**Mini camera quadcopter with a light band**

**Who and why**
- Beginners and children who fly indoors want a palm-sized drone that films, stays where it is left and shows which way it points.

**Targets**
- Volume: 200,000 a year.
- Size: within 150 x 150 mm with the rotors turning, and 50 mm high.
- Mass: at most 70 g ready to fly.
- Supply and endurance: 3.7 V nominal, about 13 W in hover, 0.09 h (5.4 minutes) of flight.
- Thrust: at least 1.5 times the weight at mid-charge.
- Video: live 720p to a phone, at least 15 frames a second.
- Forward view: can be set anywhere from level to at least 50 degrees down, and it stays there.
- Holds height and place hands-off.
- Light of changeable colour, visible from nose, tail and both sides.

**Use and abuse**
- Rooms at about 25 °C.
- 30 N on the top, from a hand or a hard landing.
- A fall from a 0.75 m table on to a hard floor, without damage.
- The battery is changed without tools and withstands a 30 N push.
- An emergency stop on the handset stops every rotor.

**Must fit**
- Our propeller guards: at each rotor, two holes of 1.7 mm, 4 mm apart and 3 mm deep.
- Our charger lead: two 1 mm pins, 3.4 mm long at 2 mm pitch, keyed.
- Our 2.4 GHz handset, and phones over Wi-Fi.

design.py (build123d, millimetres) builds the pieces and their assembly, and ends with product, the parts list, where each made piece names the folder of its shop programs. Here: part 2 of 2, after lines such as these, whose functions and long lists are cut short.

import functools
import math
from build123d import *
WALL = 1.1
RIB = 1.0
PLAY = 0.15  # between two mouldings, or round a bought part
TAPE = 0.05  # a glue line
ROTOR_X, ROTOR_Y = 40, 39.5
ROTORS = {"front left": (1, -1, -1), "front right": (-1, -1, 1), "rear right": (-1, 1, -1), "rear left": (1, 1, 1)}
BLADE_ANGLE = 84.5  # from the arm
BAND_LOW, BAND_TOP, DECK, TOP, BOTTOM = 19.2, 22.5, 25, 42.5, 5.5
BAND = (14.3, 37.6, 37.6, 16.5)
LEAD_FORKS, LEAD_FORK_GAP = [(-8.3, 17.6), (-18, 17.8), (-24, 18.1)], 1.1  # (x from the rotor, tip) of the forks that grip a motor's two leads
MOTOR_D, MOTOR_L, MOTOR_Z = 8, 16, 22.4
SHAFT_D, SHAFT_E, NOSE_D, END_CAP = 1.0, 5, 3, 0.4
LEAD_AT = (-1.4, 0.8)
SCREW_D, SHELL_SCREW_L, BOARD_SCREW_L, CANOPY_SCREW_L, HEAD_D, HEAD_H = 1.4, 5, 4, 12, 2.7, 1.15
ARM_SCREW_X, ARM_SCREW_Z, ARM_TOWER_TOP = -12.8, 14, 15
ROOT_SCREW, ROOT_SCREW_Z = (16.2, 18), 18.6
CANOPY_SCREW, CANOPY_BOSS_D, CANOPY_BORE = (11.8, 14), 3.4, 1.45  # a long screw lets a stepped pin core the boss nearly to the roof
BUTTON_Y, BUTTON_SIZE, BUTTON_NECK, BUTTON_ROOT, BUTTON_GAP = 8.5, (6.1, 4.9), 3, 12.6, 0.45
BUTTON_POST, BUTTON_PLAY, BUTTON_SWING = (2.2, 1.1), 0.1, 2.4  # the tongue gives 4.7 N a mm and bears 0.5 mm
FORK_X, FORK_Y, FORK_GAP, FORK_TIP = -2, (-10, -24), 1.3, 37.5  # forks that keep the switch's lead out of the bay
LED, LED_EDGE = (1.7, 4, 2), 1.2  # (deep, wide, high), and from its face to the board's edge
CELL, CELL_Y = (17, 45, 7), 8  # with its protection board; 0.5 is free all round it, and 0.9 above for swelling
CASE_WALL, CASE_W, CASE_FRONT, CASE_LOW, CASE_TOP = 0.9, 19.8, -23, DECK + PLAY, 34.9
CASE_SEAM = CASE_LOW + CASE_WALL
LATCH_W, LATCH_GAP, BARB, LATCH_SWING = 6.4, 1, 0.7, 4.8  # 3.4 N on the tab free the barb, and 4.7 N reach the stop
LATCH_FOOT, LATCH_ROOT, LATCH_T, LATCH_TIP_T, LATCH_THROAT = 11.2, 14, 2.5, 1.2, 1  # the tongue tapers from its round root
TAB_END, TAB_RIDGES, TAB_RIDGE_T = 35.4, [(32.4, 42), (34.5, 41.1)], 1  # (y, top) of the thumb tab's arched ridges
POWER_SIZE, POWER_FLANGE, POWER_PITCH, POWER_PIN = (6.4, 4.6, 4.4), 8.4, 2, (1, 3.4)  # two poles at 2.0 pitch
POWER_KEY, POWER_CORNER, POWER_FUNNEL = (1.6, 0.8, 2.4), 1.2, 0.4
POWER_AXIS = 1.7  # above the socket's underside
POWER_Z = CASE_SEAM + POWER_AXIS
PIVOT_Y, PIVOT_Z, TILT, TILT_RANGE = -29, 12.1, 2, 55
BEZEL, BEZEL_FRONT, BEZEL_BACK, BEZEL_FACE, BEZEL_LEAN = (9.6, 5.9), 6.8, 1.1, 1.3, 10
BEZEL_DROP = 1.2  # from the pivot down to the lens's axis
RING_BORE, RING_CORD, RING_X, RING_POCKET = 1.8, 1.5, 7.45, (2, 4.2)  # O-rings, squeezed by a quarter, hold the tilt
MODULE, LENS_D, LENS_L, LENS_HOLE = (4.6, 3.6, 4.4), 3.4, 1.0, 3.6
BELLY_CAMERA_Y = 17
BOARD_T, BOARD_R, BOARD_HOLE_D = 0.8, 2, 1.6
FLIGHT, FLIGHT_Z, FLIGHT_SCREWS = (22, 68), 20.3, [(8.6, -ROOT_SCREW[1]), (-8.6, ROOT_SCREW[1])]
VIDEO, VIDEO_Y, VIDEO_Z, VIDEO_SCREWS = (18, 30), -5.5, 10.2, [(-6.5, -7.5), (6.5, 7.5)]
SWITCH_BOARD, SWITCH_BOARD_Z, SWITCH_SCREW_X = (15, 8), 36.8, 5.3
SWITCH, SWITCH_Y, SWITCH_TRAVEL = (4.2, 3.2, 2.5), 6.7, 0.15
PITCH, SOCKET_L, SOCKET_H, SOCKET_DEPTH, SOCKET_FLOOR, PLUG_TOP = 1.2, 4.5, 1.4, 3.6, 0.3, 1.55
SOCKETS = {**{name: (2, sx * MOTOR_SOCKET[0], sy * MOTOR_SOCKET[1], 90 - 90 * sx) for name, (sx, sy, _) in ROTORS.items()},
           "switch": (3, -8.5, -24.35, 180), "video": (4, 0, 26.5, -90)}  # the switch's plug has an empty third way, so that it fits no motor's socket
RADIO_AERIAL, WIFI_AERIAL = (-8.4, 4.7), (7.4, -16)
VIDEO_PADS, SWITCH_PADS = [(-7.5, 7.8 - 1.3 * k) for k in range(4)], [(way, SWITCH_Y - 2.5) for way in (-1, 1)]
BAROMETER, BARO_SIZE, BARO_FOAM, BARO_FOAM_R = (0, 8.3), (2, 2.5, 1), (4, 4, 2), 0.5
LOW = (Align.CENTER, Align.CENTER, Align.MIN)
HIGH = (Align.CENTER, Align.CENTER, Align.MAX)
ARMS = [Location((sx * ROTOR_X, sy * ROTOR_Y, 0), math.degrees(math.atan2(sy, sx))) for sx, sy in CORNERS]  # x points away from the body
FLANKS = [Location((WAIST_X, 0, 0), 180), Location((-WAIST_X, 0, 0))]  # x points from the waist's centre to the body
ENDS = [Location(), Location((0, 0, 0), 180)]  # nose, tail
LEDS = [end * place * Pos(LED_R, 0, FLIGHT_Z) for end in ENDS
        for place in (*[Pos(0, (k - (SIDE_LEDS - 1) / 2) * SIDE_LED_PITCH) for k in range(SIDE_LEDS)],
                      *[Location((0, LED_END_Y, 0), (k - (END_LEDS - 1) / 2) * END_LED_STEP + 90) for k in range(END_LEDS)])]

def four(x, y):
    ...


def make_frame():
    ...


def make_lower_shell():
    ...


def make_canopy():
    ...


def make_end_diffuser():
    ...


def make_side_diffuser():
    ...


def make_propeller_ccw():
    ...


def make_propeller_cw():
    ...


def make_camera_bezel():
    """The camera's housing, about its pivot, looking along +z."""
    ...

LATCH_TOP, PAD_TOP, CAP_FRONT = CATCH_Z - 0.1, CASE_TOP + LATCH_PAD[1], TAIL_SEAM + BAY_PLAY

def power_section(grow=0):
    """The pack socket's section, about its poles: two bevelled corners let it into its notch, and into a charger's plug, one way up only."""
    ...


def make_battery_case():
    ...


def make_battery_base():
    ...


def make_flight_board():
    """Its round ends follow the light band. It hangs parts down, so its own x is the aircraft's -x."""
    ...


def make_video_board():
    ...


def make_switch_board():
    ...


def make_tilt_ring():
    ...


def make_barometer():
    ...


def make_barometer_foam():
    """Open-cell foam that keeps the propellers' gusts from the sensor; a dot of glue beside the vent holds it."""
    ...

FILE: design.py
def make_motor_can():
    with BuildPart() as can:
        Cylinder(MOTOR_D / 2, MOTOR_L, align=HIGH)
        fillet(can.edges().group_by(Axis.Z)[-1], 0.4)
        Cylinder(NOSE_D / 2, 0.5, align=LOW)
        with Locations((0, 0, -MOTOR_L)):
            Cylinder(MOTOR_D / 2 - 0.5, END_CAP, align=LOW, mode=Mode.SUBTRACT)
        with Locations((0, 0, 0.5)):
            Cylinder(SHAFT_D / 2 + 0.03, MOTOR_L - 1.5, align=HIGH, mode=Mode.SUBTRACT)
    return can.part


def make_motor_shaft():
    with BuildPart() as shaft:
        with Locations((0, 0, SHAFT_E)):
            Cylinder(SHAFT_D / 2, SHAFT_E + MOTOR_L - 3, align=HIGH)
        chamfer(shaft.edges().group_by(Axis.Z)[-1], 0.1)
    return shaft.part


def make_screw(length):
    with BuildPart() as screw:
        with BuildSketch(Plane.XZ):
            Polygon((0, -length), (0.15, -length), (SCREW_D / 2, 1.1 - length), (SCREW_D / 2, 0), (HEAD_D / 2, 0), (HEAD_D / 2, 0.6), (0.95, HEAD_H), (0, HEAD_H), align=None)
        revolve(axis=Axis.Z)
        with Locations((0, 0, HEAD_H)):
            for turn in (0, 90):
                Box(1.5, 0.35, 0.7, rotation=(0, 0, turn), align=HIGH, mode=Mode.SUBTRACT)
    return screw.part


def make_camera_module():
    with BuildPart() as module:
        with BuildSketch():
            RectangleRounded(*MODULE[:2], 0.6)
        extrude(amount=-MODULE[2])
    return module.part


def make_camera_lens():
    with BuildPart() as lens:
        with BuildSketch(Plane.XZ):
            with BuildLine():
                Polyline((0, LENS_L - 0.15), (0, 0), (LENS_D / 2, 0), (LENS_D / 2, LENS_L), (LENS_D / 2 - 0.3, LENS_L), (0.8, LENS_L - 0.45))
                TangentArc((0, LENS_L - 0.15), (0.8, LENS_L - 0.45), tangent=(1, 0))
            make_face()
        revolve(axis=Axis.Z)
    return lens.part


def make_cell():
    with BuildPart() as cell:
        Box(*CELL, align=LOW)
        fillet(cell.edges().filter_by(Axis.Y), 1.5)
        with Locations((0, -CELL[1] / 2, CELL[2])):  # the protection board lies on the pouch's sealed lip
            Box(CELL[0], 7, 3, align=HIGH, mode=Mode.SUBTRACT)
    return cell.part


def power_key(grow=0):
    """The tongue on the bay's plug, or its groove in the pack's socket."""
    return Pos(0, 0, POWER_SIZE[2] - POWER_AXIS) * Box(POWER_KEY[0] + 2 * grow, POWER_KEY[2] + grow, POWER_KEY[1] + grow, align=(Align.CENTER, Align.MIN, Align.MAX), mode=Mode.PRIVATE)


def make_pack_socket():
    """Its face lies at y = 0, and a funnel leads each pin in."""
    with BuildPart() as socket:
        extrude(Plane.XZ * power_section(), amount=-POWER_SIZE[1])
        with Locations((0, CASE_WALL + PLAY, -POWER_AXIS)):
            Box(POWER_FLANGE, WALL, POWER_SIZE[2] - POWER_CORNER, align=(Align.CENTER, Align.MIN, Align.MIN))
        with BuildSketch(Plane.XZ), GridLocations(POWER_PITCH, 0, 2, 1):
            Circle(POWER_PIN[0] / 2 + 0.01)
        extrude(amount=-POWER_PIN[1] - 0.3, mode=Mode.SUBTRACT)
        chamfer(socket.edges().filter_by(GeomType.CIRCLE).group_by(Axis.Y)[0], POWER_FUNNEL)
        add(power_key(PLAY), mode=Mode.SUBTRACT)
    return socket.part


def make_bay_plug():
    """A right-angle header that stands on the flight board's back; its two legs in the board are left off."""
    with BuildPart() as plug:
        with Locations((0, 0, FLIGHT_Z - POWER_Z)):
            Box(POWER_SIZE[0], POWER_SIZE[1], CASE_SEAM + POWER_SIZE[2] - FLIGHT_Z, align=(Align.CENTER, Align.MAX, Align.MIN))
        chamfer(plug.edges().filter_by(Axis.Y).group_by(Axis.Z)[-1], POWER_CORNER)
        with BuildSketch(Plane.XZ), GridLocations(POWER_PITCH, 0, 2, 1):
            Circle(POWER_PIN[0] / 2)
        extrude(amount=-POWER_PIN[1])
        chamfer(plug.edges().group_by(Axis.Y)[-1], 0.25)
        add(power_key())
    return plug.part


def socket_width(ways):
    return (ways - 1) * PITCH + 3


def plug_plan(ways, grow=0):
    """A plug's outline, with the two ears that key it and bear a pull on its wires."""
    with BuildSketch(Plane.XY.offset(SOCKET_FLOOR)) as outline:
        Rectangle(SOCKET_DEPTH + grow / 2, socket_width(ways) - 1.6 + grow, align=(Align.MAX, Align.CENTER))
        with Locations((-SOCKET_DEPTH + 1, 0)):
            Rectangle(1 + grow, socket_width(ways) - 0.8 + grow)
    return outline.sketch


def make_socket(ways):
    """A low board socket, into which the plug is pressed from above; the wires leave at x = 0, toward +x."""
    with BuildPart() as socket:
        Box(SOCKET_L, socket_width(ways), SOCKET_H, align=(Align.MAX, Align.CENTER, Align.MIN))
        extrude(plug_plan(ways), amount=SOCKET_H, mode=Mode.SUBTRACT)
    return socket.part


def make_plug(ways):
    with BuildPart() as plug:
        extrude(plug_plan(ways, 0.02), amount=PLUG_TOP - SOCKET_FLOOR)
    return plug.part


def make_power_switch():
    with BuildPart() as switch:
        Box(*SWITCH[:2], SWITCH[2] - 0.8, align=LOW)
        with Locations((0, 0, SWITCH[2] - 1.4 - SWITCH_TRAVEL)):
            Cylinder(1.03, 2, align=LOW, mode=Mode.SUBTRACT)
    return switch.part


def make_switch_plunger():
    with BuildPart() as plunger:
        with Locations((0, 0, SWITCH[2])):
            Cylinder(1, 1.4, align=HIGH)
    return plunger.part


def make_band_led():
    """It shines along +x, from a face at x = 0."""
    with BuildPart() as led:
        Box(*LED, align=(Align.MAX, Align.CENTER, Align.MIN))
    return led.part


if __name__ == "__main__":
    over = Rot(0, 180, 0)
    head = Plane((0, PIVOT_Y, PIVOT_Z), x_dir=(1, 0, 0), z_dir=(0, -math.cos(math.radians(TILT)), -math.sin(math.radians(TILT)))).location
    cameras = [head * Pos(0, -BEZEL_DROP, BEZEL_FRONT - BEZEL_FACE), Pos(0, BELLY_CAMERA_Y, BOTTOM + WALL) * over]
    hands = {sense: [arm for arm, rotor in zip(ARMS, ROTORS.values()) if rotor[2] == sense] for sense in (1, -1)}
    mouths = {name: Location((x, y, FLIGHT_Z - BOARD_T), facing) * Rot(180, 0, 0) for name, (_, x, y, facing) in SOCKETS.items()}
    two_way = [mouths[name] for name, socket in SOCKETS.items() if socket[0] == 2]
    screws = {
        "Canopy screw": {"canopy": [Pos(x, y, DECK - WALL) * over for x, y in four(*CANOPY_SCREW)]},
        "Shell screw": {"lower shell": [Pos(x, y, ROOT_SCREW_Z - WALL) * over for x, y in four(*ROOT_SCREW)] + [arm * Pos(ARM_SCREW_X, 0, ARM_SCREW_Z - WALL) * over for arm in ARMS]},
        "Board screw": {"switch board": [Pos(way * SWITCH_SCREW_X, SWITCH_Y, SWITCH_BOARD_Z) * over for way in (1, -1)],
                        "flight board": [Pos(x, y, FLIGHT_Z - BOARD_T) * over for x, y in FLIGHT_SCREWS],
                        "video board": [Pos(x, VIDEO_Y + y, VIDEO_Z + BOARD_T) for x, y in VIDEO_SCREWS]},
    }
    can, shaft, module, lens, ring = make_motor_can(), make_motor_shaft(), make_camera_module(), make_camera_lens(), make_tilt_ring()
    canopy_screw, shell_screw, board_screw = make_screw(CANOPY_SCREW_L), make_screw(SHELL_SCREW_L), make_screw(BOARD_SCREW_L)
    led, socket_2, plug_2 = make_band_led(), make_socket(2), make_plug(2)
    assembly = Compound(children=[
        Location() * make_frame(),  # Frame-1
        Location() * make_canopy(),  # Canopy-1
        Location() * make_lower_shell(),  # Lower shell-1
        *[end * make_end_diffuser() for end in ENDS],  # End diffuser
        *[flank * make_side_diffuser() for flank in FLANKS],  # Side diffuser
        *[arm * Pos(0, 0, MOTOR_Z) * can for arm in hands[-1]],  # Motor can
        *[arm * Pos(0, 0, MOTOR_Z) * shaft for arm in hands[-1]],  # Motor shaft
        *[arm * Pos(0, 0, MOTOR_Z) * can for arm in hands[1]],  # Motor can CCW
        *[arm * Pos(0, 0, MOTOR_Z) * shaft for arm in hands[1]],  # Motor shaft CCW
        *[arm * Rot(0, 0, BLADE_ANGLE) * make_propeller_cw() for arm in hands[-1]],  # Propeller CW
        *[arm * Rot(0, 0, BLADE_ANGLE) * make_propeller_ccw() for arm in hands[1]],  # Propeller CCW
        head * make_camera_bezel(),  # Camera bezel-1
        *[Pos(way * RING_X, PIVOT_Y, PIVOT_Z) * Rot(0, 90, 0) * ring for way in (1, -1)],  # Tilt ring
        *[place * module for place in cameras],  # Camera module
        *[place * lens for place in cameras],  # Camera lens
        Pos(0, 0, FLIGHT_Z) * over * make_flight_board(),  # Flight board-1
        *[place * led for place in LEDS],  # Band LED
        Pos(*BAROMETER, FLIGHT_Z - BOARD_T) * over * make_barometer(),  # Barometer-1
        Pos(*BAROMETER, FLIGHT_Z - BOARD_T - BARO_SIZE[2]) * over * make_barometer_foam(),  # Barometer foam-1
        *[place * socket_2 for place in two_way],  # Two-way socket
        *[place * plug_2 for place in two_way],  # Two-way plug
        mouths["switch"] * make_socket(3),  # Switch socket-1
        mouths["switch"] * make_plug(3),  # Switch plug-1
        mouths["video"] * make_socket(4),  # Video socket-1
        mouths["video"] * make_plug(4),  # Video plug-1
        Pos(0, VIDEO_Y, VIDEO_Z) * make_video_board(),  # Video board-1
        Pos(0, SWITCH_Y, SWITCH_BOARD_Z) * make_switch_board(),  # Switch board-1
        Pos(0, SWITCH_Y, SWITCH_BOARD_Z + BOARD_T) * make_power_switch(),  # Power switch-1
        Pos(0, SWITCH_Y, SWITCH_BOARD_Z + BOARD_T) * make_switch_plunger(),  # Switch plunger-1
        Pos(0, CASE_FRONT, POWER_Z) * make_bay_plug(),  # Bay plug-1
        Location() * make_battery_case(),  # Battery case-1
        Location() * make_battery_base(),  # Battery base-1
        Pos(0, CELL_Y, CASE_SEAM + TAPE) * make_cell(),  # Cell-1
        Pos(0, CASE_FRONT, POWER_Z) * make_pack_socket(),  # Pack socket-1
        *[place * canopy_screw for place in screws["Canopy screw"]["canopy"]],  # Canopy screw
        *[place * shell_screw for places in screws["Shell screw"].values() for place in places],  # Shell screw
        *[place * board_screw for places in screws["Board screw"].values() for place in places],  # Board screw
    ])

    def copies(name, first, last=None):
        return [f"{name}-{k}" for k in range(first, (last or first) + 1)]

    def screws_of(job):
        name, jobs = next(kind for kind in screws.items() if job in kind[1])
        first = 1 + sum(len(jobs[earlier]) for earlier in list(jobs)[:list(jobs).index(job)])
        return copies(name, first, first + len(jobs[job]) - 1)

    def lead(d, colour, points, leaves, arrives, bodies=("airframe", "airframe")):
        """A wire through points, which leaves the first and arrives at the last in the given directions."""
        points = [Vector(p) for p in points]
        ways = [Vector(leaves), *((b - a).normalized() + (c - b).normalized() for a, b, c in zip(points, points[1:], points[2:])), Vector(arrives)]
        return {"d": d, "finish": f"{colour} plastic", "through": [[bodies[k > 0], list(p), list(way.normalized())] for k, (p, way) in enumerate(zip(points, ways))]}

    def pole(name, k, out=0):
        """Where the k-th wire leaves a plug, or a point further out in line with it."""
        return (mouths[name] * Pos(out, (k - (SOCKETS[name][0] - 1) / 2) * PITCH, (SOCKET_FLOOR + PLUG_TOP) / 2)).position

    def motor_lead(name, arm, k):
        """A wire from the end cap, up beside the can, through the arm's forks, and between the root's boss and the diffuser to its plug."""
        sx, sy, sense = ROTORS[name]
        side, held = 2 * k - 1, LEAD_FORK_GAP / 4
        forks = [(x + step, held, tip + 1.3) for x, tip in LEAD_FORKS for step in (RIB, -RIB)]
        inside = [(*LEAD_AT, MOTOR_Z - MOTOR_L + END_CAP), (-3.1, 0.6, 5.6), (-5, 0.5, 6.9), (-5.4, 0.4, 10), (-5.5, 0.3, 16), *forks[:2], (ARM_SCREW_X, 2.1, 19), *forks[2:]]
        root = [(sx * x + 0.22 * side * sy, sy * y - 0.22 * side * sx, z) for x, y, z in ((20.9, 19.5, 19.6), (18.6, 16.3, 19.7), (15.2, 13.4, 19))]
        colour = (("red", "blue") if sense < 0 else ("white", "black"))[k]
        return lead(0.6, colour, [*((arm * Pos(x, -side * y, z)).position for x, y, z in inside), *root, pole(name, k, 2), pole(name, k)], down, (-sx, 0, 0))

    up, down, fore, aft = (0, 0, 1), (0, 0, -1), (0, -1, 0), (0, 1, 0)
    parts_side, video_top = FLIGHT_Z - BOARD_T, VIDEO_Z + BOARD_T
    nose_ribbon = cameras[0] * Pos(0, 0, -MODULE[2])
    # Supply rails
    # - Cell, 3.7 V, 3.9 A in hover and 9 A at peak: protection board, 22 AWG pair, pack socket, and the bay plug, which is soldered into the flight board.
    # - Each motor, 1.2 A in hover and 2.2 A at full power: the cell's rail, a low-side MOSFET with a flywheel diode and a shunt, two-way plug (3 A), 28 AWG pair inside the arm.
    #   The controller reads each shunt in every pulse, keeps a motor under 3 A and the four under 8.2 A, and shuts off one that stays at its limit for 0.2 s (a blocked propeller would draw 5 A).
    #   A shunt gives 44 mV at full power and 100 mV blocked, straight into the 12-bit converter (37 mA a count).
    # - 4.0 V, 0.6 A, from a boost converter behind the power latch, held down to a cell of 2.5 V: the 18 LEDs (one chain, 0.3 A at full white) and the video plug (0.3 A, with the serial link).
    # - 3.0 V, 60 mA, from a regulator behind the power latch: controller, gyroscope, barometer and radio, all on the flight board, which work down to 2.0 V.
    # - 2.8 V and 3.3 V on the video board, from the 4.0 V rail: both cameras, each on its ribbon, and the Wi-Fi chip.
    # - Stop: on the handset's stop, a lost link or the power button, the controller takes the MOSFETs' gates low; without power, resistors do. There are no brakes or encoders.
    cables = [
        *[motor_lead(name, arm, k) for name, arm in zip(ROTORS, ARMS) for k in range(2)],
        *[lead(1.2, colour, [(x, CASE_FRONT + POWER_SIZE[1], POWER_Z), (2 * x, CELL_Y - CELL[1] / 2, POWER_Z + 0.9)], aft, (x / 4, 1, 0.2), ("battery", "battery"))
          for colour, x in zip(("red", "black"), (POWER_PITCH / 2, -POWER_PITCH / 2))],
        # the switch's lead passes the deck beside the cradle, and then the flight board's edge
        *[lead(0.6, "yellow", [(x, y, SWITCH_BOARD_Z + BOARD_T), (x - 0.3, y - 2.2, 39.6), *[(FORK_X + 0.3 * x, fork + step, 39.4) for fork in FORK_Y for step in (2, -2)],
                               *[(u + 0.33 * x, v, z) for u, v, z in ((-2.6, -28, 38), (-5.5, -28.8, 35), (-7.2, -27.2, 28), (-7.2, -25.4, DECK - 0.5))],
                               *[(u, v + 0.33 * x, z) for u, v, z in ((-7.6, -22, 22.6), (-10, -20.6, 22.2), (-11.9, -20.6, 20.3))],
                               (-11.3 + 0.33 * x, -22.2, 17.9), pole("switch", k, 1.5) + Vector(0, 0.3, -0.3), pole("switch", k)], up, (1, 0, 0)) for k, (x, y) in enumerate(SWITCH_PADS)],
        # the video lead has a loop, so that it can be plugged while the lower shell stands open; it folds up in the belly, away from every seam and boss
        *[lead(0.6, colour, [(x, y, video_top), *[(u, v, 15.2 - 0.62 * k) for u, v in ((x, y - 3.5 + 0.3 * k), (x, -9), (-4.9, -11.6), (-2.5, -9), (-2.5, 12))],
                             pole("video", k, 6) + Vector(0, 0, -2), pole("video", k, 1.5), pole("video", k)], up, aft)
          for k, (colour, (x, y)) in enumerate(zip(("red", "black", "yellow", "white"), VIDEO_PADS))],
        # camera ribbons, 0.3 mm pitch; the nose one has a loop for the tilt
        lead(0.2, "orange", [nose_ribbon.position, (0, -25.8, 11.2), (0, -23.4, 12.6), (0, VIDEO_Y - VIDEO[1] / 2, video_top + 0.5)], head.z_axis.direction * -1, aft, ("camera", "airframe")),
        lead(0.2, "orange", [(0, BELLY_CAMERA_Y - MODULE[1] / 2, BOTTOM + WALL + MODULE[2] - 0.2), (0, 12, 11.8), (0, VIDEO_Y + VIDEO[1] / 2, video_top + 0.5)], fore, fore),
        # quarter-wave aerials of stiff wire, bent beforehand, for the handset's link and for Wi-Fi, on opposite sides
        lead(0.6, "grey", [(*RADIO_AERIAL, parts_side), (-8.9, 5.4, 16.6), (-10.2, 8, 13), (-10.2, 13, 11.5), (-8.5, 28, 11.5)], down, aft),
        lead(0.6, "grey", [(*WIFI_AERIAL, video_top), (8.2, -14.2, 13.3), (10.6, -8, 13), (10.8, 12, 12)], up, aft),
    ]

    blue, black = "#22bde2 plastic", "black plastic"
    motor = "coreless motor 8 x 16, shaft 1, 3.7 V, 50000 rpm, 0.55 ohm, {}"
    clockwise, anticlockwise = motor.format("clockwise, red and blue leads"), motor.format("anticlockwise, white and black leads")
    camera = "fixed-focus camera module 720p with JPEG encoder, 8-bit parallel port, 2.8 V, with 21-way ribbon"
    switch = "tactile switch 4.2 x 3.2 x 2.5, surface mount, 1.6 N, 0.15 travel"
    propellers = ["Propeller CW-1", "Propeller CCW-1", "Propeller CW-2", "Propeller CCW-2"]
    cans = ["Motor can-1", "Motor can CCW-1", "Motor can-2", "Motor can CCW-2"]
    shafts = [name.replace("can", "shaft") for name in cans]
    leds = copies("Band LED", 1, len(LEDS))
    sockets = [*copies("Two-way socket", 1, len(ROTORS)), "Switch socket-1", "Video socket-1"]
    plugs = [name.replace("socket", "plug") for name in sockets]
    pivot = [0, PIVOT_Y, PIVOT_Z]
    product = {
        "name": "Mini camera quadcopter with light band",
        "yearly": 200000,
        "pieces": {
            "Frame": {"folder": "frame", "material": "PC", "finish": blue},
            "Canopy": {"folder": "canopy", "material": "ABS", "finish": blue},
            "Lower shell": {"folder": "lower_shell", "material": "PC", "finish": blue},
            "End diffuser": {"folder": "end_diffuser", "material": "PC", "finish": "white plastic"},
            "Side diffuser": {"folder": "side_diffuser", "material": "PC", "finish": "white plastic"},
            "Propeller CW": {"folder": "propeller_cw", "material": "PP", "finish": black},
            "Propeller CCW": {"folder": "propeller_ccw", "material": "PP", "finish": black},
            "Camera bezel": {"folder": "camera_bezel", "material": "ABS", "finish": black},
            "Battery case": {"folder": "battery_case", "material": "ABS", "finish": black},
            "Battery base": {"folder": "battery_base", "material": "ABS", "finish": black},
            "Barometer foam": {"folder": "barometer_foam", "material": "foam", "finish": "black foam"},
            "Flight board": {"folder": "flight_board", "material": "FR4", "finish": "green plastic"},
            "Video board": {"folder": "video_board", "material": "FR4", "finish": "green plastic"},
            "Switch board": {"folder": "switch_board", "material": "FR4", "finish": "green plastic"},
            "Motor can": {"bought": clockwise, "material": "steel, nickel plated", "finish": "nickel", "grams": 3.5},
            "Motor shaft": {"bought": clockwise, "material": "stainless steel", "finish": "steel", "grams": 0.15},
            "Motor can CCW": {"bought": anticlockwise, "material": "steel, nickel plated", "finish": "nickel", "grams": 3.5},
            "Motor shaft CCW": {"bought": anticlockwise, "material": "stainless steel", "finish": "steel", "grams": 0.15},
            "Camera module": {"bought": camera, "material": "plastic", "finish": black, "grams": 0.25},
            "Camera lens": {"bought": camera, "material": "glass", "finish": "#5a6478 plastic", "grams": 0.02},
            "Band LED": {"bought": "addressable RGB LED 4020, side-firing, surface mount, 3.7 to 5.5 V, 5 mA a colour", "material": "plastic", "finish": "white plastic", "grams": 0.02},
            "Cell": {"bought": "lithium polymer pouch cell 701743, 3.7 V, 400 mAh, 25C, 45 long with its 10 A protection board, which reads its thermistor", "material": "foil pouch",
                     "finish": "aluminium", "grams": 11},
            "Pack socket": {"bought": "battery socket, 2 poles at 2.0 pitch, keyed, 9 A", "material": "nylon and brass", "finish": "white plastic", "grams": 0.25},
            "Bay plug": {"bought": "battery plug, right-angle board header, 2 pins at 2.0 pitch, keyed, 9 A", "material": "nylon and brass", "finish": "white plastic", "grams": 0.45},
            "Barometer": {"bought": "pressure sensor BMP280, 2 x 2.5, surface mount", "material": "steel and laminate", "finish": "steel", "grams": 0.01},
            "Power switch": {"bought": switch, "material": "nylon and steel", "finish": "steel", "grams": 0.05},
            "Switch plunger": {"bought": switch, "material": "nylon", "finish": black, "grams": 0.01},
            **{f"{name} {kind}": {"bought": f"wire-to-board {kind}, {PITCH} pitch, {ways} ways, keyed, 3 A", "material": "nylon and brass", "finish": "ivory plastic", "grams": round(each * ways, 2)}
               for name, ways in (("Two-way", 2), ("Switch", 3), ("Video", 4)) for kind, each in (("socket", 0.04), ("plug", 0.02))},
            "Tilt ring": {"bought": f"ORING {RING_BORE}x{RING_CORD}", "material": "rubber NBR", "finish": "black rubber"},
            "Canopy screw": {"bought": f"TAPPING {SCREW_D}x{CANOPY_SCREW_L}", "finish": "nickel"},
            "Shell screw": {"bought": f"TAPPING {SCREW_D}x{SHELL_SCREW_L}", "finish": "nickel"},
            "Board screw": {"bought": f"TAPPING {SCREW_D}x{BOARD_SCREW_L}", "finish": "nickel"},
        },
        "bodies": {
            "airframe": ["Frame-1"],
            **{f"{name} rotor": [shaft, propeller] for name, shaft, propeller in zip(ROTORS, shafts, propellers)},
            "camera": ["Camera bezel-1", "Camera module-1", "Camera lens-1", "Tilt ring-1", "Tilt ring-2"],
            "battery": ["Battery case-1", "Battery base-1", "Cell-1", "Pack socket-1"],
            "plunger": ["Switch plunger-1"],
        },
        "joins": [
            *[[can, "Frame-1", "press"] for can in cans],
            *[[propeller, shaft, "press"] for propeller, shaft in zip(propellers, shafts)],
            *[[ring, "Camera bezel-1", "press"] for ring in copies("Tilt ring", 1, 2)],  # stretched over the trunnions
            *[[part, "Flight board-1", "solder"] for part in [*sockets, *leds, "Bay plug-1"]],
            *[[plug, socket, "press"] for plug, socket in zip(plugs, sockets)],  # held by their contacts and friction locks, and pulled by hand
            ["Barometer-1", "Flight board-1", "solder"], ["Barometer foam-1", "Barometer-1", "glue"], ["Power switch-1", "Switch board-1", "solder"],
            ["Camera module-1", "Camera bezel-1", "glue"], ["Camera module-2", "Lower shell-1", "glue"],
            ["Cell-1", "Battery base-1", "glue"], ["Pack socket-1", "Battery base-1", "glue"],
            ["Battery case-1", "Battery base-1", "weld"],  # ultrasonic; the energy director on the rim is left off
        ],
        "joints": [
            *[{"name": f"{name} rotor", "type": "hinge", "on": "airframe", "moves": f"{name} rotor", "at": [sx * ROTOR_X, sy * ROTOR_Y, MOTOR_Z], "axis": [0, 0, sense]}
              for name, (sx, sy, sense) in ROTORS.items()],
            {"name": "camera tilt", "type": "hinge", "on": "airframe", "moves": "camera", "at": pivot, "axis": [1, 0, 0], "range": [-TILT, TILT_RANGE], "holds_by": ["Tilt ring-1", "Lower shell-1"]},
            {"name": "battery", "type": "slide", "on": "airframe", "moves": "battery", "at": [0, CASE_FRONT, POWER_Z], "axis": [0, 1, 0], "range": [0, 60], "comes_out": True, "after": {"latch": LATCH_SWING}},
            {"name": "power switch", "type": "slide", "on": "airframe", "moves": "plunger", "at": [0, SWITCH_Y, SWITCH_BOARD_Z + BOARD_T + SWITCH[2]], "axis": [0, 0, -1], "range": [0, SWITCH_TRAVEL]},
        ],
        "limbs": [
            {"name": "latch", "of": "Battery case-1", "box": [[-LATCH_W / 2 - 0.2, LATCH_ROOT + LATCH_THROAT, PAD_TOP + LATCH_THROAT], [LATCH_W / 2 + 0.2, TAB_END + 0.1, TOP]],
             "at": [0, LATCH_ROOT, LATCH_TOP - LATCH_T / 2], "axis": [-1, 0, 0], "range": [0, LATCH_SWING]},
            {"name": "power button", "of": "Canopy-1", "box": [[-BUTTON_SIZE[0] / 2 - 0.2, BUTTON_Y - BUTTON_SIZE[1] / 2 - 0.2, TOP - 3], [BUTTON_SIZE[0] / 2 + 0.2, BUTTON_Y + BUTTON_SIZE[1] / 2 + 0.2, TOP + 1]],
             "at": [0, BUTTON_ROOT, TOP - WALL / 2], "axis": [1, 0, 0], "range": [0, BUTTON_SWING]},
        ],
        "followers": [{"joint": "power switch", "between": ["Switch plunger-1", "power button"], "toward": -1}],

        "stops": [{"joint": "battery", "at": 0, "between": ["Pack socket-1", "Bay plug-1"]},
                  {"joint": "camera tilt", "at": -TILT, "between": ["Camera bezel-1", "Lower shell-1"]},
                  {"joint": "camera tilt", "at": TILT_RANGE, "between": ["Camera bezel-1", "Lower shell-1"]},
                  {"joint": "latch", "at": LATCH_SWING, "between": ["latch", "Battery base-1"]}],
        # 0.707 mN m an ampere; 0.55 ohm, with 0.08 in each branch and 0.08 in the pack; a propeller gives 17 g for 0.85 mN m at 20,000 rpm.
        # Hover takes 19,600 rpm and 0.84 W in a winding. Full throttle at 3.85 V gives 25,400 rpm and 1.35 mN m: 1.65 times the weight (1.55 at 3.7 V, 1.4 at 3.5 V).
        "drives": [{"joint": f"{name} rotor", "by": [can, shaft], "rated": 0.0009, "peak": 0.00135, "speed": 152400, "brake": False} for name, can, shaft in zip(ROTORS, cans, shafts)],
        "balances": True,
        "cables": cables,
        "order": [
            {"put": ["Frame-1"]},
            # each motor's leads are pressed into its arm's forks at once, and stay clear of seam and towers
            *[{"put": [can, shaft], "from": down, "travel": 24} for can, shaft in zip(cans, shafts)],
            {"group": "top", "steps": [
                {"put": ["Canopy-1"]},
                {"group": "switch", "steps": [{"put": ["Switch board-1"]}, {"put": ["Power switch-1", "Switch plunger-1"], "from": up, "travel": 5}]},
                {"put": ["@switch"], "from": down, "travel": 22},
                {"put": screws_of("switch board"), "from": down, "travel": 22}]},
            {"put": ["@top"], "from": up, "travel": 25},
            {"put": screws_of("canopy"), "from": down, "travel": 25},
            {"group": "controller", "steps": [{"put": ["Flight board-1"]}, {"put": [*sockets, "Barometer-1"], "from": down, "travel": 6},
                                              {"put": [*leds, "Bay plug-1"], "from": up, "travel": 6}, {"put": ["Barometer foam-1"], "from": down, "travel": 6}]},
            {"put": ["@controller"], "from": down, "travel": 20},
            {"put": screws_of("flight board"), "from": down, "travel": 20},
            # each plug comes on its lead, and the video plug goes in just before the lower shell is closed
            {"put": plugs, "from": down, "travel": 16},
            {"put": copies("Side diffuser", 1, 2) + copies("End diffuser", 1, 2), "from": down, "travel": 20},
            {"group": "bottom", "steps": [
                {"put": ["Lower shell-1"]},
                {"group": "head", "steps": [{"put": ["Camera bezel-1"]}, {"put": ["Camera module-1", "Camera lens-1"], "from": list(head.z_axis.direction * -1), "travel": 10},
                                            *[{"put": [f"Tilt ring-{k}"], "from": [way, 0, 0], "travel": 4} for k, way in enumerate((1, -1), 1)]]},
                {"put": ["@head"], "turn": {"at": pivot, "axis": [1, 0, 0], "angle": TILT_RANGE - 1}, "from": up, "travel": 18},
                {"put": ["Camera module-2", "Camera lens-2"], "from": up, "travel": 16},
                {"put": ["Video board-1"], "from": up, "travel": 12},
                {"put": screws_of("video board"), "from": up, "travel": 14}]},
            {"put": ["@bottom"], "from": down, "travel": 22},
            {"put": screws_of("lower shell"), "from": down, "travel": 20},
            {"put": propellers, "from": up, "travel": 22},
            {"group": "pack", "steps": [{"put": ["Battery base-1"]}, {"put": ["Cell-1", "Pack socket-1"], "from": up, "travel": 10}, {"put": ["Battery case-1"], "from": up, "travel": 12}]},
            {"put": ["@pack"], "from": aft, "travel": 62},
        ],
        "show": [
            {"move": {"power button": BUTTON_SWING}, "seconds": 0.3},
            {"move": {"power button": 0}, "light": True, "seconds": 0.3},
            {"move": {"camera tilt": 30}, "seconds": 0.9},
            {"move": {f"{name} rotor": 3600 for name in ROTORS}, "seconds": 4, "steady": True},
            {"move": {"camera tilt": 0}, "seconds": 0.5},
        ],
        "spec": {"grams": 65, "volts": 3.7, "watts": 14, "run_hours": 0.09,
                 "loads": [{"on": "Canopy-1", "newtons": 30, "way": down, "at": [0, -8, TOP]},  # a hand, or a landing at 47 g
                           {"on": "Battery case-1", "newtons": 30, "way": fore, "at": [0, BAND[2], CASE_SEAM + 3]}]},  # the pack pushed home
    }
